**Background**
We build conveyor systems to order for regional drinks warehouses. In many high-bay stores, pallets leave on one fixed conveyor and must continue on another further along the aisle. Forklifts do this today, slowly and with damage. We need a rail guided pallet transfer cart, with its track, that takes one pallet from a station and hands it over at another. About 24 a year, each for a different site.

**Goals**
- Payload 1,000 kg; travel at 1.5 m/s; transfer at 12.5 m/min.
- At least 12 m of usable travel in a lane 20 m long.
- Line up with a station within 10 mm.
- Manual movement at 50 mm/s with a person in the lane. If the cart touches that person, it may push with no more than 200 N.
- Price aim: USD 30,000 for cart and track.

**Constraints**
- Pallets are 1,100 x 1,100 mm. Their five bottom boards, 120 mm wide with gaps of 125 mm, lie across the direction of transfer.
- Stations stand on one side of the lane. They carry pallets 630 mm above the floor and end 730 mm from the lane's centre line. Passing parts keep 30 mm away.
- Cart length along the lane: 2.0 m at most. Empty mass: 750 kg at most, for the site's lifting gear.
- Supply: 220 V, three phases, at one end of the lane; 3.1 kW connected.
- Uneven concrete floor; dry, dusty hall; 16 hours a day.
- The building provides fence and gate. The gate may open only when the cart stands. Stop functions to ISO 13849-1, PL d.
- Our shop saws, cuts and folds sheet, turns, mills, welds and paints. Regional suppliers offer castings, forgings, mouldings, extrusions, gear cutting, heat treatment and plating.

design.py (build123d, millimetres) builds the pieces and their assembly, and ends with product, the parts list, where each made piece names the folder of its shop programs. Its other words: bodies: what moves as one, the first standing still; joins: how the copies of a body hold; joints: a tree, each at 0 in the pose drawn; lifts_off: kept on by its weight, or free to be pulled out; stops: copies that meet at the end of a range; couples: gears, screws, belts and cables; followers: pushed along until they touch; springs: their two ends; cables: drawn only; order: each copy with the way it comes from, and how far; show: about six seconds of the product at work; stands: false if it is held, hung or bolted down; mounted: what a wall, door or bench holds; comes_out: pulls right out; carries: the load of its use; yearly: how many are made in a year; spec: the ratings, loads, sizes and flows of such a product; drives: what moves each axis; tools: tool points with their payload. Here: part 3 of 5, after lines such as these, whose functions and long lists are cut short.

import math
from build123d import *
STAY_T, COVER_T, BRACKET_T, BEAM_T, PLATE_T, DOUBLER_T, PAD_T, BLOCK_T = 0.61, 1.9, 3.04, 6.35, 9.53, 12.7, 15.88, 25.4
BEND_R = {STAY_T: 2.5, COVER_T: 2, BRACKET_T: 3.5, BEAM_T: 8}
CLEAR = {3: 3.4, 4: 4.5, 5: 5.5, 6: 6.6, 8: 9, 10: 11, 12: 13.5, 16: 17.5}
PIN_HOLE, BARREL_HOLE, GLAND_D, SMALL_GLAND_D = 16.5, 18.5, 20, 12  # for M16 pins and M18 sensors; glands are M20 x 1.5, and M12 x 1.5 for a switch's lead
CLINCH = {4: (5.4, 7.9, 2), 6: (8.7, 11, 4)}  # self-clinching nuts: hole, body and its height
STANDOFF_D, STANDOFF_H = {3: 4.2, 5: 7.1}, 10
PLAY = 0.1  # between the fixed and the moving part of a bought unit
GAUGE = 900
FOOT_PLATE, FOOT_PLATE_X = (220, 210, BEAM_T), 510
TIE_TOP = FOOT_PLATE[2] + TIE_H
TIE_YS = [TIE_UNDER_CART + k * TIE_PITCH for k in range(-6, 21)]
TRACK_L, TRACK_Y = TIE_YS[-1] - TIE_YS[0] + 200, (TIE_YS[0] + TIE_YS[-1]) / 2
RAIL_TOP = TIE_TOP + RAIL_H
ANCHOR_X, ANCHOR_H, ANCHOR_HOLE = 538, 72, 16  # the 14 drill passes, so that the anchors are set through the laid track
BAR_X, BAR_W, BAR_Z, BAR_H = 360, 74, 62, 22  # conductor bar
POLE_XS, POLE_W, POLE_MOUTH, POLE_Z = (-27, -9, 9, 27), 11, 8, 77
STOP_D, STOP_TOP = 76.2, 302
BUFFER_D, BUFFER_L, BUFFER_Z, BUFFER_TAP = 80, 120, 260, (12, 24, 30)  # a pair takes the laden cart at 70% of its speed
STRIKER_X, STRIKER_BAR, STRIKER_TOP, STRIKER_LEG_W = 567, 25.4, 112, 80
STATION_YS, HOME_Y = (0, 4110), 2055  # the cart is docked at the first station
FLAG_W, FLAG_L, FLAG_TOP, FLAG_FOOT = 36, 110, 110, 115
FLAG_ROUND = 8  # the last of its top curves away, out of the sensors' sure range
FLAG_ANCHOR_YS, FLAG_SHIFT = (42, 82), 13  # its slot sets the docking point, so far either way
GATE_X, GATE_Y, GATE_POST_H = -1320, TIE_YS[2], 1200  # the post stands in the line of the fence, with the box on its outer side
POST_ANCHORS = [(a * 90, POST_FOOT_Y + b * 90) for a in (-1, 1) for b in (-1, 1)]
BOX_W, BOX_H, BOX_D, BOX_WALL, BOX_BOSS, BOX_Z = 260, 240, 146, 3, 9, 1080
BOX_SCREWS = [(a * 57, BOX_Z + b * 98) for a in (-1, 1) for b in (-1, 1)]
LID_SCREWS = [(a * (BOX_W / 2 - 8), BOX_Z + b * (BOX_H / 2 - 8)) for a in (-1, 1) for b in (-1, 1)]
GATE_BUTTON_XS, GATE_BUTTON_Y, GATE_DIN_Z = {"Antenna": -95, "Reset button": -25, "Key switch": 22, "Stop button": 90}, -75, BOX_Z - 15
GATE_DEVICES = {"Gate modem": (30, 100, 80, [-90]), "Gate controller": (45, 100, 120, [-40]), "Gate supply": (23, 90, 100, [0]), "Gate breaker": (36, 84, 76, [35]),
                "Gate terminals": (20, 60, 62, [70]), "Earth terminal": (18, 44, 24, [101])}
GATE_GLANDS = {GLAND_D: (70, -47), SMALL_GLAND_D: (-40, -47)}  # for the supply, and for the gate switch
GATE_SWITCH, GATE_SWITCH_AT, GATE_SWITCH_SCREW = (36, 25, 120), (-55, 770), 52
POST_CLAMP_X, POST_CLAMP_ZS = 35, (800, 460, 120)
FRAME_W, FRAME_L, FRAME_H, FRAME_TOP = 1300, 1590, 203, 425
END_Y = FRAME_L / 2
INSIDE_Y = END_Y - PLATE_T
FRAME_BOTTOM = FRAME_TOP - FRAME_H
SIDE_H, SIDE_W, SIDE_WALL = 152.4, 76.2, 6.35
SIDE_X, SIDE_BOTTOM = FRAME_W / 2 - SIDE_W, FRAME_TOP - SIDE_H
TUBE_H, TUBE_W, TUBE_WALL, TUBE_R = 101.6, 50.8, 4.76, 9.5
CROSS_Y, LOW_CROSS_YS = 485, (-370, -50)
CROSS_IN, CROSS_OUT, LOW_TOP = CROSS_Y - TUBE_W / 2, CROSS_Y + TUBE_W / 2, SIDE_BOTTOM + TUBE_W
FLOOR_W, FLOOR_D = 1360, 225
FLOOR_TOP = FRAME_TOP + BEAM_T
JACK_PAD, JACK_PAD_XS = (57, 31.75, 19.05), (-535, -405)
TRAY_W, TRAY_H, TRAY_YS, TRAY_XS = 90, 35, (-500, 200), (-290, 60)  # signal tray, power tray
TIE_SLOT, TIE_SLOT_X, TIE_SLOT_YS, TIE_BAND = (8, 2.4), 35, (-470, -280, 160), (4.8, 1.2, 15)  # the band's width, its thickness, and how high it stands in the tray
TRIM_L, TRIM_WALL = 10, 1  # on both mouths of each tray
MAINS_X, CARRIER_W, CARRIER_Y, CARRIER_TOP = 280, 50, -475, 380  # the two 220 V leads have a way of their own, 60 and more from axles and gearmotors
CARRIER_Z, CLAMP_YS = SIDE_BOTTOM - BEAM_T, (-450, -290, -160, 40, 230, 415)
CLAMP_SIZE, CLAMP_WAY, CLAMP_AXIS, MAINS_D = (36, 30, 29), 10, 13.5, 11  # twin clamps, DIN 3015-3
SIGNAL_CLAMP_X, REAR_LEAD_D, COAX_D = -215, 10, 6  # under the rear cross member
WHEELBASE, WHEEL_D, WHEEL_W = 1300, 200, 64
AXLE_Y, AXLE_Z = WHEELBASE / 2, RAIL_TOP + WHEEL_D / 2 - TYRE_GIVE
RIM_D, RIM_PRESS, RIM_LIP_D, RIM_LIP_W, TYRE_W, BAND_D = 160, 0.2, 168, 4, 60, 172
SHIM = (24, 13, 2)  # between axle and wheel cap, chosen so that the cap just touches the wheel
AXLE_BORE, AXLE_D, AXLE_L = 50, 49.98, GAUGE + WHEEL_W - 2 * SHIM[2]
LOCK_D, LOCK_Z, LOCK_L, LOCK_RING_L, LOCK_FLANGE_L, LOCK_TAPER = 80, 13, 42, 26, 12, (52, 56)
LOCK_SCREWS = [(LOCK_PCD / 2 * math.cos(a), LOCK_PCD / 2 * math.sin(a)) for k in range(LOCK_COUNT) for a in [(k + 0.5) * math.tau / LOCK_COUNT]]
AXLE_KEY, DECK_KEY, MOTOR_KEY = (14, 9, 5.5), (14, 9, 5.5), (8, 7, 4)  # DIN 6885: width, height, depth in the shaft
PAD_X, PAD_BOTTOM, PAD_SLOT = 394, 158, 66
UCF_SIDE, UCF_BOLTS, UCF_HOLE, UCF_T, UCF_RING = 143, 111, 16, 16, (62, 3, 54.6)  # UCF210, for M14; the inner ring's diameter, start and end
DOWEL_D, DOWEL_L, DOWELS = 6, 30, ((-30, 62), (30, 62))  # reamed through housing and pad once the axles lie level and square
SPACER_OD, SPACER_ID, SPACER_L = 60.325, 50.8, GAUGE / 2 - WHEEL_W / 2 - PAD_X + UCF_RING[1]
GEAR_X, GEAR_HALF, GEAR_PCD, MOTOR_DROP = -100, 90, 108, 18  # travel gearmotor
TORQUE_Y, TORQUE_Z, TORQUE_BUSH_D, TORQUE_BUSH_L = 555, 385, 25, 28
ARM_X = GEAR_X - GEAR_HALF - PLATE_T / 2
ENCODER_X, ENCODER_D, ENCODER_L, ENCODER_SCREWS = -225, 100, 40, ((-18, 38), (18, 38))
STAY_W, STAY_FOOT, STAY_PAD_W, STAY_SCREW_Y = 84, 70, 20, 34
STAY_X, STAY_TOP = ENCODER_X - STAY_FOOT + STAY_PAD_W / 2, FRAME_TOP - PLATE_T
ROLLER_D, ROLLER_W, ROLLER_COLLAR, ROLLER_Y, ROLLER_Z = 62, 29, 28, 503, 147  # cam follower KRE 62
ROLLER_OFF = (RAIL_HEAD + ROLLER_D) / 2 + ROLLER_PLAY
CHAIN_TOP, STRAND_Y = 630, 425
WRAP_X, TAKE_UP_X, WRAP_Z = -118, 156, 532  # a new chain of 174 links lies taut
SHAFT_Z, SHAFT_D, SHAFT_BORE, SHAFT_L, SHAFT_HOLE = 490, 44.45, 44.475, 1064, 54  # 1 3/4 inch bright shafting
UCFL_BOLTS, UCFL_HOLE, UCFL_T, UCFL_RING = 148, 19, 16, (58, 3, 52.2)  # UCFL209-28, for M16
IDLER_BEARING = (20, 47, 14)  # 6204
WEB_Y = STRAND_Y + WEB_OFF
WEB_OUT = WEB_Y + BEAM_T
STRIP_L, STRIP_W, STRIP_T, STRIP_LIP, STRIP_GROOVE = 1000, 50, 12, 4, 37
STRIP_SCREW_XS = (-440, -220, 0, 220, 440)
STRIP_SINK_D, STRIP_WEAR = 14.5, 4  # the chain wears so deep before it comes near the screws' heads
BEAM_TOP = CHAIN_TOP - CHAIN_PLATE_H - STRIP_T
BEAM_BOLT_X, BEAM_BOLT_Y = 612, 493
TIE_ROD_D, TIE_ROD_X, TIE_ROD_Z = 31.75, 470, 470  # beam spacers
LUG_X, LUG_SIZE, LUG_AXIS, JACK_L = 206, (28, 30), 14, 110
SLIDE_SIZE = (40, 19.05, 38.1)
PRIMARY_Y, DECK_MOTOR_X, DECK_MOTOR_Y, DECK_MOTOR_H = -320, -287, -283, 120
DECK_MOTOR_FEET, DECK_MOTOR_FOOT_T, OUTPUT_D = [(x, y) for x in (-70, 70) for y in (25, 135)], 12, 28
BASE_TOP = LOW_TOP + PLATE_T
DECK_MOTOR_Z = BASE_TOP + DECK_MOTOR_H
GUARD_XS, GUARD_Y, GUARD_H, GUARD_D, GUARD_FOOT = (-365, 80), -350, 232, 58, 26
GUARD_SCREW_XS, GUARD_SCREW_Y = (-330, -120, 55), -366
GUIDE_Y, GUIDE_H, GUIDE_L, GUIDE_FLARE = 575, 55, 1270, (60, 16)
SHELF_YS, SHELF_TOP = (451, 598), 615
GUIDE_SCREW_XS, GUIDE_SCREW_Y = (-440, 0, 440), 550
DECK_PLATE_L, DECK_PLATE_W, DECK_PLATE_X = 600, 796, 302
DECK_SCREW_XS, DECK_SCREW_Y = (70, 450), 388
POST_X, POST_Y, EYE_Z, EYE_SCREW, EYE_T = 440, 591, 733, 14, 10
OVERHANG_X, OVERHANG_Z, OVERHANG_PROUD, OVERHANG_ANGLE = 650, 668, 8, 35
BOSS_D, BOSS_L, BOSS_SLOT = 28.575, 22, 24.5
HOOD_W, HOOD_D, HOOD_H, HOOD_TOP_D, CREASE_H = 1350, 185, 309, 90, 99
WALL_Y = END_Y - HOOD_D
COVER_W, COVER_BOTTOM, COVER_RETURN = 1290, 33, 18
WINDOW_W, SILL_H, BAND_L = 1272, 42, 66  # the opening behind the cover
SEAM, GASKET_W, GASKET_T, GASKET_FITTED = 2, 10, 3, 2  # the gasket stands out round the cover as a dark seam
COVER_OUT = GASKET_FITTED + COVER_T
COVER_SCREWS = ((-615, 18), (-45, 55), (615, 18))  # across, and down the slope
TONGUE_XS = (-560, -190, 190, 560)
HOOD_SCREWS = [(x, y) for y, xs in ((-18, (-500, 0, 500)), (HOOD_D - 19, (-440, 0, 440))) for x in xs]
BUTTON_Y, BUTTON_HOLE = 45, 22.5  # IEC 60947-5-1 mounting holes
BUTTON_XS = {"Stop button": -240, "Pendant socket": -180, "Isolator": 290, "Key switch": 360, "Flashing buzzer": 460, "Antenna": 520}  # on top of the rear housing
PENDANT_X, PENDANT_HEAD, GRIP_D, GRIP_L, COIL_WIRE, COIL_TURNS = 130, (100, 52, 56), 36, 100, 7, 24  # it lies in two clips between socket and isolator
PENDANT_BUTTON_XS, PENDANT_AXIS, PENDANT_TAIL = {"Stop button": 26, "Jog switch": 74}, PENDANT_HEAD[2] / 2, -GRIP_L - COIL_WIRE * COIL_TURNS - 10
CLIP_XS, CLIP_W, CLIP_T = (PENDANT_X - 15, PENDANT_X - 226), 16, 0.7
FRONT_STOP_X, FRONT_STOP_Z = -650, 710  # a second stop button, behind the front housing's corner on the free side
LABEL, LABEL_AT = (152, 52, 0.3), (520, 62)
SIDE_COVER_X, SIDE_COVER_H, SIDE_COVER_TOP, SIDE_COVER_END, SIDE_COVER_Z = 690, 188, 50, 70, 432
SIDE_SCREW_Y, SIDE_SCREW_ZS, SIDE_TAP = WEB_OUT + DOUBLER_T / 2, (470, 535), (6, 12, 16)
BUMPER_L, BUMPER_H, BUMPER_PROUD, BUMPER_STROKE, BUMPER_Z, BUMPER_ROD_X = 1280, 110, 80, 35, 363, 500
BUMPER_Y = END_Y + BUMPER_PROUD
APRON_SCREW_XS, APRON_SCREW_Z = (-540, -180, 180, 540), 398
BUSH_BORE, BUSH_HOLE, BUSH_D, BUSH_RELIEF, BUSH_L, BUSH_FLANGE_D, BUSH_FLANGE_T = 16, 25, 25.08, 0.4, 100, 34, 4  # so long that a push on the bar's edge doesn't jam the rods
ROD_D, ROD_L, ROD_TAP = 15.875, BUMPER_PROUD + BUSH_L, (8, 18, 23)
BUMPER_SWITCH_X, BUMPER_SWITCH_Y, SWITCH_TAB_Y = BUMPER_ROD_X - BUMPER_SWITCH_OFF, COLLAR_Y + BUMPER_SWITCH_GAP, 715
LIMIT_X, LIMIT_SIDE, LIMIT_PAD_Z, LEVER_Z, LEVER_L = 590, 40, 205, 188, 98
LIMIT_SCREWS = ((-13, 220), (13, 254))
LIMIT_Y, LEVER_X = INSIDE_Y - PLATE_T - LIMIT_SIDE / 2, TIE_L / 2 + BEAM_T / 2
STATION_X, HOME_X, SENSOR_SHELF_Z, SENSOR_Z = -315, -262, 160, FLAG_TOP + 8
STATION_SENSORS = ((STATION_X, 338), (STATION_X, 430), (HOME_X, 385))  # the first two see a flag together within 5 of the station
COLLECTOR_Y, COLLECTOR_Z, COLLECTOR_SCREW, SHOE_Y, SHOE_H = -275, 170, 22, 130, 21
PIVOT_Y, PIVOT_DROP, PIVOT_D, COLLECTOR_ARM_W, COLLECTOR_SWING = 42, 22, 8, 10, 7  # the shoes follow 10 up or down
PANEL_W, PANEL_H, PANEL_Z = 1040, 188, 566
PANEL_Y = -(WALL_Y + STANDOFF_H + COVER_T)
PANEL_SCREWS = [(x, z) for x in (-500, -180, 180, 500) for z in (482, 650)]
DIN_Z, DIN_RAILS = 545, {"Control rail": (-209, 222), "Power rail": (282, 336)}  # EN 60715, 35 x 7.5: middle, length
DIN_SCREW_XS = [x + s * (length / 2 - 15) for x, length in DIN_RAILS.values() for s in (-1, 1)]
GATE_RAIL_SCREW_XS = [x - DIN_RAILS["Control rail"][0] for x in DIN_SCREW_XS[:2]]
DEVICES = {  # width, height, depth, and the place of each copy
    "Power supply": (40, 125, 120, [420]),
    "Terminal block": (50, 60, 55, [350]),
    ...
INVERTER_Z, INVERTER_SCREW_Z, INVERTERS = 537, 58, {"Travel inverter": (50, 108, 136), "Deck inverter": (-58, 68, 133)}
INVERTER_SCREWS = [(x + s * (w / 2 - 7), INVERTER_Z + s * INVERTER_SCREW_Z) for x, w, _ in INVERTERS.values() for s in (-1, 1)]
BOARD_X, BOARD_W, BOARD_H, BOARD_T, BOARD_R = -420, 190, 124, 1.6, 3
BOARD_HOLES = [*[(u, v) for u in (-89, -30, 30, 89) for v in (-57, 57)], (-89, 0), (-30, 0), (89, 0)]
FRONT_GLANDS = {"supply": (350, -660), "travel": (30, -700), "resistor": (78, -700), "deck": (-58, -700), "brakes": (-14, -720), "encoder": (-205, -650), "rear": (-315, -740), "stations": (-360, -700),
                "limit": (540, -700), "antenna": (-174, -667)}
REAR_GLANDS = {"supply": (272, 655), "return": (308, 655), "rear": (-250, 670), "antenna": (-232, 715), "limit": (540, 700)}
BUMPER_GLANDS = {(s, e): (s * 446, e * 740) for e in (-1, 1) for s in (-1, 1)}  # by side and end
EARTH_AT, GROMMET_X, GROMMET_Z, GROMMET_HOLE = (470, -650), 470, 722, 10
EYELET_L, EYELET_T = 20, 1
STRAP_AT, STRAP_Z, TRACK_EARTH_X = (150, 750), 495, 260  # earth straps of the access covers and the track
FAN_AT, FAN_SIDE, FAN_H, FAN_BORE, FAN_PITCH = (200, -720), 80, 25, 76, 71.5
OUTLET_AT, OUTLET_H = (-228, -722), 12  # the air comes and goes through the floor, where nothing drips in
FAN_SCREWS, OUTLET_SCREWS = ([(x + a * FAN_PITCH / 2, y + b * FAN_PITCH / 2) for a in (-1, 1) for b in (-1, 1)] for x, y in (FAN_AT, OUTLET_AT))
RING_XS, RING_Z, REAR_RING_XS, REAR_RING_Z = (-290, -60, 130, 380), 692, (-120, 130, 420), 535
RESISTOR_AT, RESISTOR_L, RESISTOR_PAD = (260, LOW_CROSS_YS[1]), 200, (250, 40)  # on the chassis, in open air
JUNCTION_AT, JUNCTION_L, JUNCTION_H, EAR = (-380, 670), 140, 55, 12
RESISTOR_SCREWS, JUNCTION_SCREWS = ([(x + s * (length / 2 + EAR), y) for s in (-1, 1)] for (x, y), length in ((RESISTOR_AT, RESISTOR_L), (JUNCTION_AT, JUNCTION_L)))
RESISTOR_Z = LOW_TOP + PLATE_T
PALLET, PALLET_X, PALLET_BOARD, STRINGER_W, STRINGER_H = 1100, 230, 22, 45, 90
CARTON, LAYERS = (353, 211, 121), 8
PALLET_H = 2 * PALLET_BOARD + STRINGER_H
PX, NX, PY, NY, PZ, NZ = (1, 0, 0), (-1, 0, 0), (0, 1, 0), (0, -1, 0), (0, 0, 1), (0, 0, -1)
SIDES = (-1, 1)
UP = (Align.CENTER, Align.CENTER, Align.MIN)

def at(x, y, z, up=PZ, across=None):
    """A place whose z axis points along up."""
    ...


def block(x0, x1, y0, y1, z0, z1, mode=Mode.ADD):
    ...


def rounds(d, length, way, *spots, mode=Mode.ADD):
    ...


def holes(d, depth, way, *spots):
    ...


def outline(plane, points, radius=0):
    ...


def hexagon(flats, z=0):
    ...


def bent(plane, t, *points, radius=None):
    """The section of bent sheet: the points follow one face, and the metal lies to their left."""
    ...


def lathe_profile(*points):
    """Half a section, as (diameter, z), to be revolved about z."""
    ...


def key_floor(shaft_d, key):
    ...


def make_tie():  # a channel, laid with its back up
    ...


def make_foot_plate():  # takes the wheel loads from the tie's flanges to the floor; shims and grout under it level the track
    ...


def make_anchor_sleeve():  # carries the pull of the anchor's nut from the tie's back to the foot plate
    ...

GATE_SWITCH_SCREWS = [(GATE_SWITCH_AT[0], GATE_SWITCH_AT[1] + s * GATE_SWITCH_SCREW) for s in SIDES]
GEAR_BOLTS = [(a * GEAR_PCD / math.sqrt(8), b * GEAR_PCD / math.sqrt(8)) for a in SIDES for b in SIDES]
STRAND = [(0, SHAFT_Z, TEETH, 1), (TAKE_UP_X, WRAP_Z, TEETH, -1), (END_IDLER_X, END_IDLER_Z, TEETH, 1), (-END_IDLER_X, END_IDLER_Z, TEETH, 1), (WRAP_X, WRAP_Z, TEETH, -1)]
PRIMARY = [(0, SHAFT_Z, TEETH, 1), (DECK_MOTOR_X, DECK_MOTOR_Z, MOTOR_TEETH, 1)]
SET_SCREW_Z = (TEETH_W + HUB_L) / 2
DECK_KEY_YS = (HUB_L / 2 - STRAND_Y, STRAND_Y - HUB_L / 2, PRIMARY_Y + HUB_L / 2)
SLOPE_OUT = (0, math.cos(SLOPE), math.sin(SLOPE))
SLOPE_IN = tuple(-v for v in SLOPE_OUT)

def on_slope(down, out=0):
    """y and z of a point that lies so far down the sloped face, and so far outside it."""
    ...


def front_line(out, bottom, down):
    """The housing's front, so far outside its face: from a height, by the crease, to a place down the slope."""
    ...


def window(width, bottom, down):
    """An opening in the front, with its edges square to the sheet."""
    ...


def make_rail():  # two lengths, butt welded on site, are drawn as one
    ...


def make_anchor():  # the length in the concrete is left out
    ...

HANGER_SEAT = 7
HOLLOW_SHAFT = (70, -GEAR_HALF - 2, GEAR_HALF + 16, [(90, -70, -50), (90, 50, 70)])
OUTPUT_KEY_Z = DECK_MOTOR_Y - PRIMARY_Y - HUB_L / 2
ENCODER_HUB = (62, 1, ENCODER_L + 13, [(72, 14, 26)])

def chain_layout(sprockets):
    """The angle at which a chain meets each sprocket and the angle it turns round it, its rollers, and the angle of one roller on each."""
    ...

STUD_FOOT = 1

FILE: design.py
def make_outlet_filter():  # the mat behind its slats is left out
    with BuildPart() as outlet:
        with BuildSketch():
            RectangleRounded(FAN_SIDE, FAN_SIDE, 4)
            with GridLocations(FAN_PITCH, FAN_PITCH, 2, 2):
                Circle(CLEAR[4] / 2, mode=Mode.SUBTRACT)
            with GridLocations(8, 0, 8, 1):
                Rectangle(6, 62, mode=Mode.SUBTRACT)
        extrude(amount=OUTLET_H)
    return outlet.part


def make_cover_gasket():  # drawn at its free thickness, of which the cover squeezes a third
    width, bottom = COVER_W + 2 * SEAM, COVER_BOTTOM - SEAM
    with BuildPart() as gasket:
        extrude(bent(Plane.YZ, GASKET_T, *front_line(GASKET_T, bottom, SEAM), radius=BEND_R[COVER_T] + COVER_T), width / 2, both=True)
        window(width - 2 * GASKET_W, bottom + GASKET_W, SEAM + GASKET_W)
    return gasket.part


def make_grommet():
    t = COVER_T
    with BuildPart() as grommet:
        revolve(lathe_profile((4.4, -3), (GROMMET_HOLE, -3), (11.6, 0), (GROMMET_HOLE, 0), (GROMMET_HOLE, t), (15, t), (15, t + 2), (4.4, t + 2)), Axis.Z)
    return grommet.part


def make_cable_ring():
    with BuildPart() as loop:
        with BuildSketch(Plane.YZ):
            RectangleRounded(84, 44, 6, align=(Align.MIN, Align.CENTER))
            with Locations((42, 0)):
                RectangleRounded(78, 38, 3, mode=Mode.SUBTRACT)
        extrude(amount=12, both=True)
    return loop.part


def make_cable_clamp(*bores):  # both halves and the cover plate are drawn as one
    width, length, _ = CLAMP_SIZE
    with BuildPart() as clamp:
        Box(*CLAMP_SIZE, align=UP)
        fillet(clamp.edges().filter_by(Axis.Z), 2)
        for s, d in zip(SIDES, bores):
            holes(d, length, PY, (s * CLAMP_WAY, -length / 2, CLAMP_AXIS))
        holes(CLEAR[6], CLAMP_SIZE[2], PZ, (0, 0, 0))
    return clamp.part


def make_edge_guard():  # y = 0 is the tray's edge, and the tray lies toward -y
    channel = lambda more: [(s * (TRAY_W / 2 + more), z) for s, z in ((-1, 0), (-1, -TRAY_H - more), (1, -TRAY_H - more), (1, 0))]
    with BuildPart() as guard:
        section = bent(Plane.XZ.offset(-2), COVER_T + 2 * TRIM_WALL, *channel(TRIM_WALL), radius=BEND_R[COVER_T] - TRIM_WALL)
        extrude(section, TRIM_L, dir=NY)
        extrude(bent(Plane.XZ, COVER_T, *channel(0)), TRIM_L, dir=NY, mode=Mode.SUBTRACT)
    return guard.part


def make_cable_tie():  # pulled tight round the cables and the floor between two slots; z = 0 is the tray's underside; it is drawn square, and without its head
    (width, t, height), across = TIE_BAND, 2 * TIE_SLOT_X - TIE_SLOT[1]
    with BuildPart() as band:
        with BuildSketch(Plane.XZ):
            with Locations((0, height / 2)):
                RectangleRounded(across + 2 * t, height + 2 * t, t)
                Rectangle(across, height, mode=Mode.SUBTRACT)
        extrude(amount=width / 2, both=True)
    return band.part


def make_din_rail(length):
    half = [(13.5, 0), (13.5, -6.5), (17.5, -6.5), (17.5, -7.5), (12.5, -7.5), (12.5, -1)]
    with BuildPart() as rail:
        extrude(outline(Plane.YZ, [(y, z) for z, y in [*half, *[(-z, y) for z, y in half[::-1]]]]), length / 2, both=True)
        holes(CLEAR[4], 1, NY, *[(s * (length / 2 - 15), 0, 0) for s in SIDES])
    return rail.part


def make_device(name):  # clips on the mounting rail; the terminals lie in the steps above and below its front
    w, h, depth, _ = {**DEVICES, **GATE_DEVICES}[name]
    with BuildPart() as device:
        block(-w / 2, w / 2, 14 - depth, -2, -h / 2, h / 2)
        block(-w / 2, w / 2, -depth, -2, 14 - h / 2, h / 2 - 14)
        block(-w / 2, w / 2, -7.5, 0, -17.5, 17.5, Mode.SUBTRACT)
        holes(5, 4, PY, *[(x, 14 - depth, s * (h / 2 - 7)) for x in (-w / 3, 0, w / 3) for s in SIDES])
    return device.part


INVERTER_BODY, INVERTER_BASE = 50, 4


def make_inverter(name):
    _, w, depth = INVERTERS[name]
    with BuildPart() as inverter:
        block(-w / 2, w / 2, -depth, 0, -INVERTER_BODY, INVERTER_BODY)
        chamfer(inverter.edges().filter_by(Axis.X).group_by(Axis.Y)[0], 6)
        block(-w / 2, w / 2, -INVERTER_BASE, 0, -64, 64)
        block(-26, 26, -depth, 2 - depth, 8, 38, Mode.SUBTRACT)  # keypad
        for s in SIDES:  # vents
            for z in (-30, -15, 0, 15, 30):
                block(s * w / 2, s * (w / 2 - 2), -110, -60, z - 3, z + 3, Mode.SUBTRACT)
        holes(CLEAR[4], INVERTER_BASE, NY, *[(s * (w / 2 - 7), 0, s * INVERTER_SCREW_Z) for s in SIDES])
    return inverter.part


def eared_box(length, depth, height):
    with BuildPart() as box:
        Box(length, depth, height, align=UP)
        fillet(box.edges().filter_by(Axis.X).group_by(Axis.Z)[-1], 4)
        Box(length + 2 * EAR + 16, 24, 3, align=UP)
        holes(CLEAR[5], 3, PZ, *[(s * (length / 2 + EAR), 0, 0) for s in SIDES])
    return box.part


# Bought: the load

def make_pallet_deck():  # top and bottom boards on the middle stringer
    with BuildPart() as pallet:
        for z, count, length in ((0, 5, PALLET), (PALLET_H - PALLET_BOARD, 8, PALLET - 2 * STRINGER_W)):
            with Locations((0, 0, z)), GridLocations((PALLET - 120) / (count - 1), 0, count, 1):
                Box(120, length, PALLET_BOARD, align=UP)
        with Locations((0, 0, PALLET_BOARD)):
            Box(PALLET, STRINGER_W, STRINGER_H, align=UP)
    return pallet.part


def make_pallet_stringer():
    with BuildPart() as stringer:
        Box(PALLET, STRINGER_W, STRINGER_H + PALLET_BOARD, align=UP)
    return stringer.part


def make_carton_layer():  # fifteen cartons, wrapped as one
    length, width, height = CARTON
    with BuildPart() as layer:
        Box(5 * width - 40, 3 * length - 40, height - 20, align=UP)
        with BuildSketch():
            with GridLocations(width, length, 5, 3):
                RectangleRounded(width - 5, length - 5, 4)
        extrude(amount=height)
        chamfer(layer.edges().group_by(Axis.Z)[-1], 3)
    return layer.part


# Bought: fasteners

FLATS = {6: 10, 8: 13, 10: 16, 12: 18, 14: 21, 16: 24, 18: 24, 22: 27, 24: 36}
NUT_H, NYLON_H = {6: 5.2, 10: 8.4, 12: 10.8, 16: 14.8}, {6: 1.8, 10: 3, 12: 3.6, 16: 4.8}
LOCK_WASHER = {6: (11, 6.4, 0.7), 12: (19.5, 13, 2), 14: (23, 15.2, 3.4), 16: (25.4, 17, 3.4)}
WASHER = {10: (20, 10.5, 2), 12: (24, 13, 2.5), 16: (30, 17, 3)}


def shank(d, length):
    tip = min(0.12 * d, 0.6)
    return [(0, -length), (d - 2 * tip, -length), (d, tip - length)]


def hex_bolt(d, length):  # ISO 4017
    with BuildPart() as bolt:
        revolve(lathe_profile(*shank(d, length), (d, 0), (0, 0)), Axis.Z)
        extrude(hexagon(FLATS[d]), {6: 4, 8: 5.3, 10: 6.4, 12: 7.5, 14: 8.8, 16: 10}[d])
    return bolt.part


def socket_screw(d, length, key, depth, *head):
    with BuildPart() as screw:
        revolve(lathe_profile(*shank(d, length), *head, (0, head[-1][1])), Axis.Z)
        extrude(hexagon(key, head[-1][1]), -depth, mode=Mode.SUBTRACT)
    return screw.part


def cap_screw(d, length):  # ISO 4762
    head, key = {5: (8.5, 4), 8: (13, 6)}[d]
    return socket_screw(d, length, key, 0.55 * d, (d, 0), (head, 0), (head, 0.9 * d), (0.9 * head, d))


def button_screw(d, length):  # ISO 7380
    head, key = 1.75 * d, {6: 4, 8: 5}[d]
    return socket_screw(d, length, key, 0.35 * d, (d, 0), (head, 0), (head, 0.08 * d), (0.8 * head, 0.36 * d), (0.48 * head, 0.55 * d))


def countersunk_screw(length):  # ISO 10642, M6
    return socket_screw(6, length, 4, 2.5, (6, -3.72), (13.44, 0))


def set_screw(d, length):  # ISO 4026
    return socket_screw(d, length, d / 2, 0.39 * length, (d, 0))


def pan_screw(d, length):  # ISO 7045
    head, height = {3: (5.6, 2.4), 4: (8, 3.1), 5: (9.5, 3.7)}[d]
    with BuildPart() as screw:
        revolve(lathe_profile(*shank(d, length), (d, 0), (head, 0), (head, 0.45 * height), (0.6 * head, height), (0, height)), Axis.Z)
        for w, h in ((0.5 * head, 0.2 * d), (0.2 * d, 0.5 * head)):
            block(-w / 2, w / 2, -h / 2, h / 2, height / 2, height, Mode.SUBTRACT)
    return screw.part


def nut(d, height, collar=0, flats=None):
    with BuildPart() as part:
        extrude(hexagon(flats or FLATS[d]), height)
        if collar:
            rounds(0.94 * FLATS[d], collar, PZ, (0, 0, height))
        holes(d, height + collar, PZ, (0, 0, 0))
    return part.part


def lock_nut(d):  # ISO 7040
    return nut(d, NUT_H[d], NYLON_H[d])


def make_anchor_nut():  # DIN 6923, M12
    with BuildPart() as part:
        extrude(hexagon(FLATS[12]), 12)
        revolve(lathe_profile((0, 0), (26, 0), (26, 1.8), (17, 3.6), (0, 3.6)), Axis.Z)
        holes(12, 12, PZ, (0, 0, 0))
    return part.part


def make_dowel():  # ISO 2338
    with BuildPart() as dowel:
        Cylinder(DOWEL_D / 2, DOWEL_L, align=UP)
        chamfer(dowel.edges().filter_by(GeomType.CIRCLE), 0.6)
    return dowel.part


def clinch_nut(d):
    hole, body, height = CLINCH[d]
    with BuildPart() as part:
        revolve(lathe_profile((d, -0.9), (hole, -0.9), (hole, 0), (body, 0), (body, height), (d, height)), Axis.Z)
    return part.part


# Where the copies stand. What both ends have is laid out for the rear, and turned round for the front.

FRONT, REAR = Rot(0, 0, 180), Location()
HOOD = Pos(0, WALL_Y, FLOOR_TOP)
BOARD_Y = PANEL_Y + COVER_T - STANDOFF_H


def both(*places):
    return [end * place for end in (FRONT, REAR) for place in places]


def facing(x, y, z):
    """At the front and at the rear, on the same side of the cart."""
    return [Pos(x, -y, z) * FRONT, Pos(x, y, z)]


def pointing(angle):
    return (math.cos(angle), 0, math.sin(angle))


TRACK_ENDS = ((TIE_YS[0], FRONT), (TIE_YS[-1], REAR))
STOP_POSTS = [Pos(s * GAUGE / 2, y, RAIL_TOP) * end for y, end in TRACK_ENDS for s in SIDES]
STRIKER_TIES = (0, 1, 2, *range(len(TIE_YS) - 3, len(TIE_YS)))
FLAG_Y = (STATION_SENSORS[0][1] + STATION_SENSORS[1][1] + FLAG_L + FLAG_ROUND) / 2
FLAGS = [Pos(x, y + FLAG_Y, 0) for x, ys in ((STATION_X, STATION_YS), (HOME_X, [HOME_Y])) for y in ys]
TIE_ANCHORS = [Pos(s * ANCHOR_X, y, 0) for y in TIE_YS for s in SIDES]
FLAG_ANCHORS = [place * Pos(0, y, 0) for place in FLAGS for y in FLAG_ANCHOR_YS]
AXLES = [at(0, e * AXLE_Y, AXLE_Z, PX, PZ) for e in SIDES]
WHEELS = [at(s * (GAUGE - WHEEL_W) / 2, e * AXLE_Y, AXLE_Z, (s, 0, 0), PZ) for e in SIDES for s in SIDES]
AXLE_BEARINGS = [at(s * PAD_X, e * AXLE_Y, AXLE_Z, (-s, 0, 0), (0, -s, 0)) for e in SIDES for s in SIDES]
AXLE_INSERTS = [place * Rot(0, 0, -90) for place in AXLE_BEARINGS]  # set screws down
ROLLERS = [Pos(s * ROLLER_OFF - GAUGE / 2, e * ROLLER_Y, ROLLER_Z) for e in SIDES for s in SIDES]
IDLERS = both(*[at(x, STRAND_Y, z, NY, pointing(angle)) for (x, z, _, _), angle in zip(STRAND[1:], chain_layout(STRAND)[2][1:])])
PINS = both(*[at(x, WEB_Y, z, NY) for x, z, _, _ in STRAND[1:]])
PIN_TAILS = both(*[at(x, WEB_OUT + under, z, PY, PZ) for (x, z, _, _), under in zip(STRAND[1:], (SLIDE_SIZE[1], DOUBLER_T, DOUBLER_T, 0))])
DECK_SHAFT = at(0, 0, SHAFT_Z, PY, NZ)
DRIVE_SPROCKETS = [at(0, y, SHAFT_Z, way, NZ) for y, way in ((-STRAND_Y, PY), (STRAND_Y, NY), (PRIMARY_Y, PY))]
DECK_BEARINGS = both(at(0, WEB_OUT + PAD_T, SHAFT_Z, PY))
DECK_BOLTS = [place * Pos(s * UCFL_BOLTS / 2, 0, UCFL_T) for place in DECK_BEARINGS for s in SIDES]
MOTOR_KEY_WAY = pointing(chain_layout(PRIMARY)[2][1])
OUTPUT = at(DECK_MOTOR_X, DECK_MOTOR_Y, DECK_MOTOR_Z, NY, MOTOR_KEY_WAY)
MOTOR_SPROCKET = at(DECK_MOTOR_X, PRIMARY_Y, DECK_MOTOR_Z, PY, MOTOR_KEY_WAY)
MOTOR_FEET = [(DECK_MOTOR_X + x, DECK_MOTOR_Y + y) for x, y in DECK_MOTOR_FEET]
BEAM_BOLTS = both(*[Pos(s * BEAM_BOLT_X, BEAM_BOLT_Y, FRAME_TOP) for s in SIDES])
RODS = both(*[at(s * BUMPER_ROD_X, BUMPER_Y, BUMPER_Z, NY) for s in SIDES])
EYES = both(*[at(s * POST_X, POST_Y, EYE_Z, NY) for s in SIDES])
BUTTONS = {name: [HOOD * Pos(x, BUTTON_Y, HOOD_H)] for name, x in BUTTON_XS.items()}
BUTTONS["Stop button"].append(at(FRONT_STOP_X, -WALL_Y, FRONT_STOP_Z, PY))
NUTTED = [name for name in BUTTONS if name != "Isolator"]
COLLECTOR_ARMS = [Pos(BAR_X + x, COLLECTOR_Y, COLLECTOR_Z - PIVOT_DROP) * end * Pos(0, PIVOT_Y, 0) for x in POLE_XS for end in (FRONT, REAR)]

BUMPER_SWITCHES = both(*[at(s * BUMPER_SWITCH_X, BUMPER_SWITCH_Y, BUMPER_Z, PY, (s, 0, 0)) for s in SIDES])
SWITCH_TAB = SWITCH_TAB_Y - BUMPER_SWITCH_Y
OVERHANG_BEAMS = [at(s * OVERHANG_X, -WALL_Y, OVERHANG_Z, (-s * math.sin(a), -math.cos(a), 0), (-s * math.cos(a), math.sin(a), 0)) for s in SIDES for a in [math.radians(OVERHANG_ANGLE)]]
EYE_BOSSES = [place * Pos(0, 0, COVER_T / math.cos(math.radians(OVERHANG_ANGLE))) for place in OVERHANG_BEAMS]
LOCKS = [place * Pos(0, 0, LOCK_Z) for place in WHEELS]
PENDANT = HOOD * Pos(PENDANT_X, BUTTON_Y, HOOD_H)
CLIPS = [HOOD * Pos(x, BUTTON_Y, HOOD_H) for x in CLIP_XS]
CLAMPS = [at(MAINS_X, y, CARRIER_Z, NZ) for y in CLAMP_YS]
CLAMP_PAD = Pos(SIGNAL_CLAMP_X, CROSS_Y, FRAME_TOP - TUBE_H - PLATE_T)
SIGNAL_CLAMP = CLAMP_PAD * at(0, 0, 0, NZ)
GATE = Pos(GATE_X, GATE_Y, 0) * Rot(0, 0, -90)
GATE_ANCHORS = [GATE * Pos(x, y, 0) for x, y in POST_ANCHORS]
EARTH_SCREWS = [Pos(*EARTH_AT, FLOOR_TOP), *both(Pos(*STRAP_AT, FLOOR_TOP))]
EARTH_STUDS = [*both(at(0, END_Y + GASKET_FITTED, STRAP_Z, NY)), Pos(TRACK_EARTH_X, TIE_YS[0], TIE_TOP) * Rot(0, 0, 90)]
EYELETS = [*[place * Pos(0, 0, LOCK_WASHER[6][2]) for place in EARTH_SCREWS], *[place * Pos(0, 0, STUD_FOOT) for place in EARTH_STUDS]]
HOOD_BOLTS = both(*[HOOD * Pos(x, y, COVER_T) for x, y in HOOD_SCREWS])
BEARING_BOLTS = [place * Pos(a * UCF_BOLTS / 2, b * UCF_BOLTS / 2, UCF_T) for place in AXLE_BEARINGS for a in SIDES for b in SIDES]


def across_bore(place, radius, length, z):
    """A set screw on the +x side of a hub, with its tip at that radius."""
    return place * at(radius + length, 0, z, PX)


AT = {
    "Tie": [at(0, y, TIE_TOP, NZ) for y in TIE_YS],
    "Foot plate": [Pos(0, y, 0) * side * Pos(FOOT_PLATE_X, 0, 0) for y in TIE_YS for side in (FRONT, REAR)],
    "Anchor sleeve": [place * Pos(0, 0, FOOT_PLATE[2]) for place in TIE_ANCHORS],
    "Rail": [Pos(s * GAUGE / 2, TRACK_Y, TIE_TOP) for s in SIDES],
    "Anchor": [*TIE_ANCHORS, *FLAG_ANCHORS, *GATE_ANCHORS],
    "Anchor nut": [place * Pos(0, 0, z) for places, z in ((TIE_ANCHORS, TIE_TOP), (FLAG_ANCHORS, BEAM_T), (GATE_ANCHORS, PLATE_T)) for place in places],
    "Bar hanger": [Pos(BAR_X, y, TIE_TOP) for y in TIE_YS],
    "Hanger screw": [Pos(BAR_X, y, TIE_TOP + HANGER_SEAT) for y in TIE_YS],
    "Conductor bar": [Pos(BAR_X, TRACK_Y, BAR_Z)],
    "Conductor": [Pos(BAR_X + x, TRACK_Y, POLE_Z) for x in POLE_XS],
    "Feed box": [Pos(BAR_X, TRACK_Y - TRACK_L / 2, BAR_Z)],
    "Bar cap": [Pos(BAR_X, TRACK_Y + TRACK_L / 2, BAR_Z)],
    "Stop post": STOP_POSTS,
    "Buffer": [place * at(0, -STOP_D / 2, BUFFER_Z - RAIL_TOP, NY) for place in STOP_POSTS],
    "Limit striker": [Pos(STRIKER_X, y, STRIKER_TOP - STRIKER_BAR) * end * Pos(0, STRIKER_LEG_W / 2, 0) for y, end in TRACK_ENDS],
    "Striker leg": [Pos(LEVER_X, TIE_YS[k], 0) for k in STRIKER_TIES],
    "Flag": FLAGS,

    "Side member": both(Pos(SIDE_X, 0, FRAME_TOP - SIDE_H / 2)),
    "Cross member": [*[Pos(0, e * CROSS_Y, FRAME_TOP - TUBE_H / 2) for e in SIDES], *[Pos(0, y, LOW_TOP - TUBE_W / 2) * Rot(90, 0, 0) for y in LOW_CROSS_YS]],
    "End plate": [Pos(0, e * (END_Y - PLATE_T / 2), FRAME_BOTTOM) for e in SIDES],
    "Bearing pad": [Pos(s * (PAD_X + PAD_T / 2), e * AXLE_Y, AXLE_Z) * end for e, end in zip(SIDES, (FRONT, REAR)) for s in SIDES],
    "Front floor": [Pos(0, FLOOR_D / 2 - END_Y, FRAME_TOP)],
    "Rear floor": [Pos(0, END_Y - FLOOR_D / 2, FRAME_TOP)],
    "Guide hanger": facing(-GAUGE / 2, CROSS_IN, ROLLER_Z),
    "Guide block": facing(-GAUGE / 2, CROSS_IN, ROLLER_Z),
    "Jack pad": [place for x in JACK_PAD_XS for place in facing(x, END_Y, FRAME_BOTTOM)],
    "Torque lug": [Pos(ARM_X + (TORQUE_BUSH_L + PLATE_T) / 2, TORQUE_Y, TORQUE_Z)],
    "Limit pad": [Pos(LIMIT_X, e * (INSIDE_Y - PLATE_T / 2), LIMIT_PAD_Z) for e in SIDES],
    "Stay pad": [Pos(STAY_X, -AXLE_Y, STAY_TOP)],
    "Resistor pad": [Pos(*RESISTOR_AT, LOW_TOP)],
    "Motor base": [Pos(DECK_MOTOR_X, DECK_MOTOR_Y, LOW_TOP)],
    "Cable tray": [Pos(x, sum(TRAY_YS) / 2, SIDE_BOTTOM) for x in TRAY_XS],
    "Edge guard": [Pos(x, y, SIDE_BOTTOM) * end for x in TRAY_XS for y, end in zip(TRAY_YS, (FRONT, REAR))],
    "Cable tie": [Pos(x, y, SIDE_BOTTOM - TRAY_H) for x in TRAY_XS for y in TIE_SLOT_YS],
    "Mains carrier": [Pos(MAINS_X, 0, CARRIER_Z)],
    "Clamp pad": [CLAMP_PAD],
    "Mains clamp": CLAMPS,
    "Signal clamp": [SIGNAL_CLAMP],
    "Clamp bolt": [place * Pos(0, 0, CLAMP_SIZE[2]) for place in (*CLAMPS, SIGNAL_CLAMP)],
    "Switch tab": both(*[Pos(s * BUMPER_SWITCH_X, SWITCH_TAB_Y, BUMPER_Z) * side for s, side in zip(SIDES, (FRONT, REAR))]),
    "Collector hanger": [Pos(BAR_X, COLLECTOR_Y, COLLECTOR_Z)],
    "Sensor hanger": [Pos(TRAY_XS[0], CROSS_IN, SENSOR_SHELF_Z)],

    "Axle": AXLES,
    "Wheel": WHEELS,
    "Tyre": [place * Pos(0, 0, RIM_LIP_W) for place in WHEELS],
    "Tyre band": [place * Pos(0, 0, RIM_LIP_W) for place in WHEELS],
    "Locking sleeve": LOCKS,
    "Locking ring": LOCKS,
    "Locking screw": [place * Pos(x, y, LOCK_L) for place in LOCKS for x, y in LOCK_SCREWS],
    "Wheel spacer": [place * Pos(0, 0, -SPACER_L) for place in WHEELS],
    "Wheel shim": [place * Pos(0, 0, WHEEL_W - SHIM[2]) for place in WHEELS],
    "Wheel cap": [place * Pos(0, 0, WHEEL_W) for place in WHEELS],
    "Wheel lock washer": [place * Pos(0, 0, WHEEL_W + PLATE_T) for place in WHEELS],
    "Wheel bolt": [place * Pos(0, 0, WHEEL_W + PLATE_T + LOCK_WASHER[12][2]) for place in WHEELS],
    "Axle bearing": AXLE_BEARINGS,
    "Axle insert": AXLE_INSERTS,
    "Bearing lock washer": BEARING_BOLTS,
    "Axle bearing bolt": [place * Pos(0, 0, LOCK_WASHER[14][2]) for place in BEARING_BOLTS],
    "Bearing dowel": [place * Pos(x, y, UCF_T - DOWEL_L) for place in AXLE_BEARINGS for x, y in DOWELS],
    "Axle set screw": [across_bore(place, AXLE_D / 2, 8, UCF_RING[2] - 6) for place in AXLE_INSERTS],
    "Travel gearmotor": [Pos(GEAR_X, AXLE_Y, AXLE_Z)],
    "Travel hollow shaft": [AXLES[1] * Pos(0, 0, GEAR_X)],
    "Gearmotor key": [AXLES[1] * Pos(key_floor(AXLE_D, AXLE_KEY), 0, GEAR_X)],
    "Gearmotor set screw": [across_bore(AXLES[1] * Rot(0, 0, 90), AXLE_D / 2, 10, GEAR_X + HOLLOW_SHAFT[2] - 8)],
    "Torque arm": [Pos(ARM_X, AXLE_Y, AXLE_Z)],
    "Torque arm bolt": [at(ARM_X - PLATE_T / 2, AXLE_Y + y, AXLE_Z + z, NX) for y, z in GEAR_BOLTS],
    "Torque bush": [at(ARM_X - TORQUE_BUSH_L / 2, TORQUE_Y, TORQUE_Z, PX)],
    "Torque pin": [at(ARM_X + TORQUE_BUSH_L / 2 + PLATE_T, TORQUE_Y, TORQUE_Z, PX)],
    "Torque washer": [at(ARM_X - TORQUE_BUSH_L / 2, TORQUE_Y, TORQUE_Z, NX)],
    "Torque nut": [at(ARM_X - TORQUE_BUSH_L / 2 - WASHER[12][2], TORQUE_Y, TORQUE_Z, NX)],
    "Encoder": [Pos(ENCODER_X, -AXLE_Y, AXLE_Z)],
    "Encoder hub": [AXLES[0] * Pos(0, 0, ENCODER_X)],
    "Encoder set screw": [across_bore(AXLES[0], AXLE_D / 2, 8, ENCODER_X + ENCODER_HUB[2] - 6)],
    "Encoder stay": [Pos(ENCODER_X, -AXLE_Y, AXLE_Z)],
    "Encoder screw": [at(ENCODER_X - STAY_T, y - AXLE_Y, AXLE_Z + z, NX) for y, z in ENCODER_SCREWS],
    "Stay screw": [at(STAY_X, s * STAY_SCREW_Y - AXLE_Y, STAY_TOP - STAY_T, NZ) for s in SIDES],
    "Roller stud": ROLLERS,
    "Guide roller": [place * Pos(0, 0, PLAY / 2 - ROLLER_W - 0.8) for place in ROLLERS],
    "Roller nut": [place * Pos(0, 0, BLOCK_T) for place in ROLLERS],

    "Chain beam": both(Pos(0, WEB_Y, FRAME_TOP)),
    "Beam doubler": both(*[Pos(0, SIDE_SCREW_Y, 0) * side for side in (FRONT, REAR)]),
    "Deck bearing pad": both(at(0, WEB_OUT, SHAFT_Z, PY)),
    "Take up slide": both(Pos(TAKE_UP_X, WEB_OUT, WRAP_Z)),
    "Take up lug": both(Pos(LUG_X, WEB_OUT, WRAP_Z)),
    "Jack screw": both(at(TAKE_UP_X + SLIDE_SIZE[0] / 2 + JACK_L, WEB_OUT + LUG_AXIS, WRAP_Z, PX)),
    "Jack nut": both(at(LUG_X + PAD_T, WEB_OUT + LUG_AXIS, WRAP_Z, PX, PZ)),
    "Wear strip": both(Pos(0, STRAND_Y, BEAM_TOP)),
    "Strip screw": both(*[Pos(x, STRAND_Y, BEAM_TOP + STRIP_T - STRIP_WEAR - (STRIP_SINK_D - 13.44) / 2) for x in STRIP_SCREW_XS]),
    "Idler sprocket": IDLERS,
    "Idler outer ring": [place * Pos(0, 0, -IDLER_BEARING[2] / 2) for place in IDLERS],
    "Idler inner ring": [place * Pos(0, 0, -IDLER_BEARING[2] / 2) for place in IDLERS],
    "Bore circlip": [place * Pos(0, 0, IDLER_BEARING[2] / 2) for place in IDLERS],
    "Pin circlip": [place * Pos(0, 0, IDLER_BEARING[2] / 2) for place in IDLERS],
    "Idler pin": PINS,
    "Idler washer": PIN_TAILS,
    "Idler nut": [place * Pos(0, 0, WASHER[16][2]) for place in PIN_TAILS],
    "Deck shaft": [DECK_SHAFT],
    "Deck key": [DECK_SHAFT * Pos(key_floor(SHAFT_D, DECK_KEY), 0, y) for y in DECK_KEY_YS],
    "Drive sprocket": DRIVE_SPROCKETS,
    "Sprocket set screw": [*[across_bore(place, key_floor(SHAFT_D, DECK_KEY) + DECK_KEY[1], 10, SET_SCREW_Z) for place in DRIVE_SPROCKETS],
                           across_bore(MOTOR_SPROCKET, key_floor(OUTPUT_D, MOTOR_KEY) + MOTOR_KEY[1], 10, SET_SCREW_Z)],
    "Deck bearing": DECK_BEARINGS,
    "Deck insert": DECK_BEARINGS,
    "Deck set screw": [across_bore(place, SHAFT_D / 2, 8, UCFL_RING[2] - 6) for place in DECK_BEARINGS],
    "Deck lock washer": DECK_BOLTS,
    "Deck bearing bolt": [place * Pos(0, 0, LOCK_WASHER[16][2]) for place in DECK_BOLTS],
    "Beam spacer": [at(s * TIE_ROD_X, 0, TIE_ROD_Z, PY) for s in SIDES],
    "Spacer bolt": both(*[at(s * TIE_ROD_X, WEB_OUT + DOUBLER_T, TIE_ROD_Z, PY) for s in SIDES]),
    "Beam bolt": [place * Pos(0, 0, BEAM_T) for place in BEAM_BOLTS],
    "Beam nut": [place * at(0, 0, -SIDE_WALL, NZ) for place in BEAM_BOLTS],
    "Conveyor chain": both(Pos(0, STRAND_Y, 0)),
    "Deck gearmotor": [Pos(DECK_MOTOR_X, DECK_MOTOR_Y, DECK_MOTOR_Z)],
    "Deck output shaft": [OUTPUT],
    "Motor key": [OUTPUT * Pos(key_floor(OUTPUT_D, MOTOR_KEY), 0, OUTPUT_KEY_Z)],
    "Motor sprocket": [MOTOR_SPROCKET],
    "Motor bolt": [Pos(x, y, BASE_TOP + DECK_MOTOR_FOOT_T) for x, y in MOTOR_FEET],
    "Motor washer": [at(x, y, LOW_TOP, NZ) for x, y in MOTOR_FEET],
    "Motor nut": [at(x, y, LOW_TOP - WASHER[10][2], NZ) for x, y in MOTOR_FEET],
    "Primary chain": [Pos(0, PRIMARY_Y, 0)],
    "Chain guard": [Pos(0, GUARD_Y, BASE_TOP)],
    "Guard screw": [Pos(x, GUARD_SCREW_Y, BASE_TOP + COVER_T) for x in GUARD_SCREW_XS],
    "Guide bracket": both(*[Pos(x, WEB_OUT, SHELF_TOP - BEAM_T) for x in GUIDE_SCREW_XS]),
    "Guide shelf": both(Pos(0, 0, SHELF_TOP)),
    "Guide screw": both(*[Pos(x, GUIDE_SCREW_Y, SHELF_TOP) for x in GUIDE_SCREW_XS]),
    "Pallet guide": both(Pos(0, GUIDE_Y, SHELF_TOP)),
    "Sensor post": both(*[Pos(s * POST_X, POST_Y, SHELF_TOP) for s in SIDES]),
    "Photo eye": EYES[:2],
    "Reflector": EYES[2:],
    "Eye screw": [place * Pos(0, s * EYE_SCREW, EYE_T) for place in EYES for s in SIDES],
    "Deck plate": both(Pos(DECK_PLATE_X, 0, BEAM_TOP)),
    "Deck screw": both(*[Pos(x, s * DECK_SCREW_Y, BEAM_TOP + BRACKET_T) for x in DECK_SCREW_XS for s in SIDES]),

    "Front wall": [FRONT * HOOD],
    "Rear wall": [HOOD],
    "Eye boss": EYE_BOSSES,
    "Housing front": both(HOOD),
    "Housing cheek": both(*[HOOD * Pos(s * (HOOD_W - BRACKET_T) / 2, 0, 0) for s in SIDES]),
    "Housing lock washer": HOOD_BOLTS,
    "Housing bolt": [place * Pos(0, 0, LOCK_WASHER[6][2]) for place in HOOD_BOLTS],
    "Access cover": both(HOOD),
    "Cover tongue": both(*[HOOD * Pos(x, HOOD_D + GASKET_FITTED, SILL_H) for x in TONGUE_XS]),
    "Cover gasket": both(HOOD),
    "Stop washer": both(*[HOOD * at(x, *on_slope(down), SLOPE_OUT) for x, down in COVER_SCREWS]),
    "Cover screw": both(*[HOOD * at(x, *on_slope(down, COVER_OUT), SLOPE_OUT) for x, down in COVER_SCREWS]),
    "Cover nut": both(*[HOOD * at(x, *on_slope(down, -COVER_T), SLOPE_IN) for x, down in COVER_SCREWS]),
    "Number plate": [FRONT * HOOD * at(-LABEL_AT[0], *on_slope(LABEL_AT[1], COVER_OUT), SLOPE_OUT)],
    "Side cover": both(Pos(SIDE_COVER_X, 0, SIDE_COVER_Z)),
    "Side screw": both(*[at(SIDE_COVER_X, s * SIDE_SCREW_Y, z, PX) for s in SIDES for z in SIDE_SCREW_ZS]),

    "Bumper": both(Pos(0, BUMPER_Y, BUMPER_Z)),
    "Bumper apron": both(Pos(0, END_Y, 0)),
    "Apron screw": both(*[at(x, END_Y + COVER_T, APRON_SCREW_Z, PY) for x in APRON_SCREW_XS]),
    "Bumper rod": RODS,
    "Bumper screw": [place * at(0, 0, 0, NZ) for place in RODS],
    "Bumper spring": [place * Pos(0, 0, BRACKET_T) for place in RODS],
    "Bumper bush": [place * Pos(0, 0, ROD_L - BUSH_L) for place in RODS],
    "Bumper collar": [place * Pos(0, 0, ROD_L) for place in RODS],
    "Collar screw": [place * Pos(0, 0, ROD_L + PLATE_T) for place in RODS],

    "Collector": [Pos(BAR_X, COLLECTOR_Y, COLLECTOR_Z)],
    "Collector arm": COLLECTOR_ARMS,
    "Collector shoe": [Pos(BAR_X + x, COLLECTOR_Y + s * SHOE_Y, POLE_Z) for x in POLE_XS for s in SIDES],
    "Collector screw": [Pos(BAR_X + s * COLLECTOR_SCREW, COLLECTOR_Y, COLLECTOR_Z + BEAM_T) for s in SIDES],
    "Limit switch": [Pos(LIMIT_X, e * LIMIT_Y, LEVER_Z) for e in SIDES],
    "Limit lever": [Pos(LIMIT_X, e * LIMIT_Y, LEVER_Z) for e in SIDES],
    "Limit screw": [at(LIMIT_X + x, e * (LIMIT_Y - LIMIT_SIDE / 2), z, (0, -e, 0)) for e in SIDES for x, z in LIMIT_SCREWS],
    "Station sensor": [Pos(x, y, SENSOR_Z) for x, y in STATION_SENSORS],
    "Station nut": [place for x, y in STATION_SENSORS for place in (Pos(x, y, SENSOR_SHELF_Z + BEAM_T), at(x, y, SENSOR_SHELF_Z, NZ))],
    "Bumper switch": BUMPER_SWITCHES,
    "Switch nut": [place * at(0, 0, SWITCH_TAB + s * BRACKET_T / 2, (0, 0, s), PY) for place in BUMPER_SWITCHES for s in SIDES],
    "Overhang eye": [place * Pos(0, 0, -OVERHANG_PROUD) for place in OVERHANG_BEAMS],
    "Overhang nut": [place * Pos(0, 0, BOSS_L) for place in EYE_BOSSES],
    **BUTTONS,
    "Isolator handle": BUTTONS["Isolator"],
    "Button nut": [place * at(0, 0, -COVER_T, NZ) for name in NUTTED for place in BUTTONS[name]],
    "Pendant": [PENDANT],
    "Pendant clip": CLIPS,
    "Clip screw": [place * Pos(0, 0, CLIP_T) for place in CLIPS],
    "Clip nut": [place * at(0, 0, -COVER_T, NZ) for place in CLIPS],
    "Gland": [at(x, y, FRAME_TOP, NZ) for x, y in (*FRONT_GLANDS.values(), *REAR_GLANDS.values())],
    "Small gland": [at(x, y, FRAME_TOP, NZ) for x, y in BUMPER_GLANDS.values()],
    "Earth lock washer": EARTH_SCREWS,
    "Earth stud": EARTH_STUDS,
    "Earth lug": EYELETS,
    "Earth screw": [place * Pos(0, 0, EYELET_T) for place in EYELETS[:3]],
    "Earth nut": [place * Pos(0, 0, EYELET_T) for place in EYELETS[3:]],
    "Fan": [Pos(*FAN_AT, FLOOR_TOP)],
    "Fan screw": [Pos(x, y, FLOOR_TOP + FAN_H) for x, y in FAN_SCREWS],
    "Outlet filter": [Pos(*OUTLET_AT, FLOOR_TOP)],
    "Outlet screw": [Pos(x, y, FLOOR_TOP + OUTLET_H) for x, y in OUTLET_SCREWS],
    "Grommet": [at(s * GROMMET_X, -WALL_Y, GROMMET_Z, NY) for s in SIDES],
    "Cable ring": [*[Pos(x, -WALL_Y - COVER_T, RING_Z) * FRONT for x in RING_XS], *[Pos(x, WALL_Y + COVER_T, REAR_RING_Z) for x in REAR_RING_XS]],
    "Mounting plate": [Pos(0, PANEL_Y, PANEL_Z)],
    "Plate nut": [at(x, PANEL_Y + COVER_T, z, PY) for x, z in (*INVERTER_SCREWS, *[(x, DIN_Z) for x in DIN_SCREW_XS])],
    "Plate standoff": [at(x, -WALL_Y, z, NY) for x, z in PANEL_SCREWS],
    "Plate screw": [at(x, PANEL_Y, z, NY) for x, z in PANEL_SCREWS],
    **{name: [Pos(x, PANEL_Y, DIN_Z)] for name, (x, _) in DIN_RAILS.items()},
    "Rail screw": [at(x, PANEL_Y - 1, DIN_Z, NY) for x in DIN_SCREW_XS],
    **{name: [Pos(x, PANEL_Y, DIN_Z) for x in xs] for name, (*_, xs) in DEVICES.items()},
    **{name: [Pos(x, PANEL_Y, INVERTER_Z)] for name, (x, *_) in INVERTERS.items()},
    "Inverter screw": [at(x, PANEL_Y - INVERTER_BASE, z, NY) for x, z in INVERTER_SCREWS],
    "Interface board": [at(BOARD_X, BOARD_Y, PANEL_Z, NY)],
    "Board standoff": [at(BOARD_X + u, PANEL_Y + COVER_T, PANEL_Z + v, NY) for u, v in BOARD_HOLES],
    "Board screw": [at(BOARD_X + u, BOARD_Y - BOARD_T, PANEL_Z + v, NY) for u, v in BOARD_HOLES],
    "Braking resistor": [Pos(*RESISTOR_AT, RESISTOR_Z)],
    "Junction box": [Pos(*JUNCTION_AT, FLOOR_TOP)],
    "Box screw": [Pos(x, y, z + 3) for spots, z in ((RESISTOR_SCREWS, RESISTOR_Z), (JUNCTION_SCREWS, FLOOR_TOP)) for x, y in spots],

    "Pallet deck": [Pos(PALLET_X, 0, CHAIN_TOP)],
    "Pallet stringer": [Pos(PALLET_X, s * (PALLET - STRINGER_W) / 2, CHAIN_TOP + PALLET_BOARD) for s in SIDES],
    "Carton layer": [Pos(PALLET_X, 0, CHAIN_TOP + PALLET_H + k * CARTON[2]) * Rot(0, 0, 90 * (k // 2 % 2)) for k in range(LAYERS)],
}

# The pendant and the gate post carry further copies of some of these pieces, which follow those above
ON_PENDANT = {name: [PENDANT * Pos(x, 0, PENDANT_HEAD[2])] for name, x in PENDANT_BUTTON_XS.items()}
GATE_BUTTONS = {name: [Pos(x, GATE_BUTTON_Y, BOX_Z + BOX_H / 2)] for name, x in GATE_BUTTON_XS.items()}
POST_CLAMPS = [at(POST_CLAMP_X, 0, z, NY) for z in POST_CLAMP_ZS]

AT_GATE = {
    **{name: [Location()] for name in ("Post foot", "Gate post", "Gate box", "Gate lid")},
    "Box screw": [at(x, -BOX_WALL, z, NY) for x, z in BOX_SCREWS],
    "Lid screw": [at(x, -BOX_D - BOX_WALL, z, NY) for x, z in LID_SCREWS],
    **GATE_BUTTONS,
    "Button nut": [place * at(0, 0, -BOX_WALL, NZ) for place, in GATE_BUTTONS.values()],
    **{name: [at(*GATE_GLANDS[d], BOX_Z - BOX_H / 2, NZ)] for name, d in (("Gland", GLAND_D), ("Small gland", SMALL_GLAND_D))},
    "Control rail": [Pos(0, -BOX_BOSS, GATE_DIN_Z)],
    "Rail screw": [at(x, -BOX_BOSS - 1, GATE_DIN_Z, NY) for x in GATE_RAIL_SCREW_XS],
    **{name: [Pos(x, -BOX_BOSS, GATE_DIN_Z) for x in xs] for name, (*_, xs) in GATE_DEVICES.items()},
    "Gate switch": [Pos(GATE_SWITCH_AT[0], 0, GATE_SWITCH_AT[1])],
    "Gate switch screw": [at(x, -GATE_SWITCH[1], z, NY) for x, z in GATE_SWITCH_SCREWS],
    "Mains clamp": POST_CLAMPS,
    "Clamp bolt": [place * Pos(0, 0, CLAMP_SIZE[2]) for place in POST_CLAMPS],
}
for name, more in [*ON_PENDANT.items(), *[(name, [GATE * place for place in places]) for name, places in AT_GATE.items()]]:
    AT[name] = [*AT.get(name, []), *more]


def placed(name, piece):
    return [place * piece for place in AT[name]]


if __name__ == "__main__":
    assembly = Compound(children=[
        *placed("Tie", make_tie()),  # Tie
        *placed("Foot plate", make_foot_plate()),  # Foot plate
        *placed("Anchor sleeve", make_anchor_sleeve()),  # Anchor sleeve
        *placed("Rail", make_rail()),  # Rail
        *placed("Anchor", make_anchor()),  # Anchor
        *placed("Anchor nut", make_anchor_nut()),  # Anchor nut
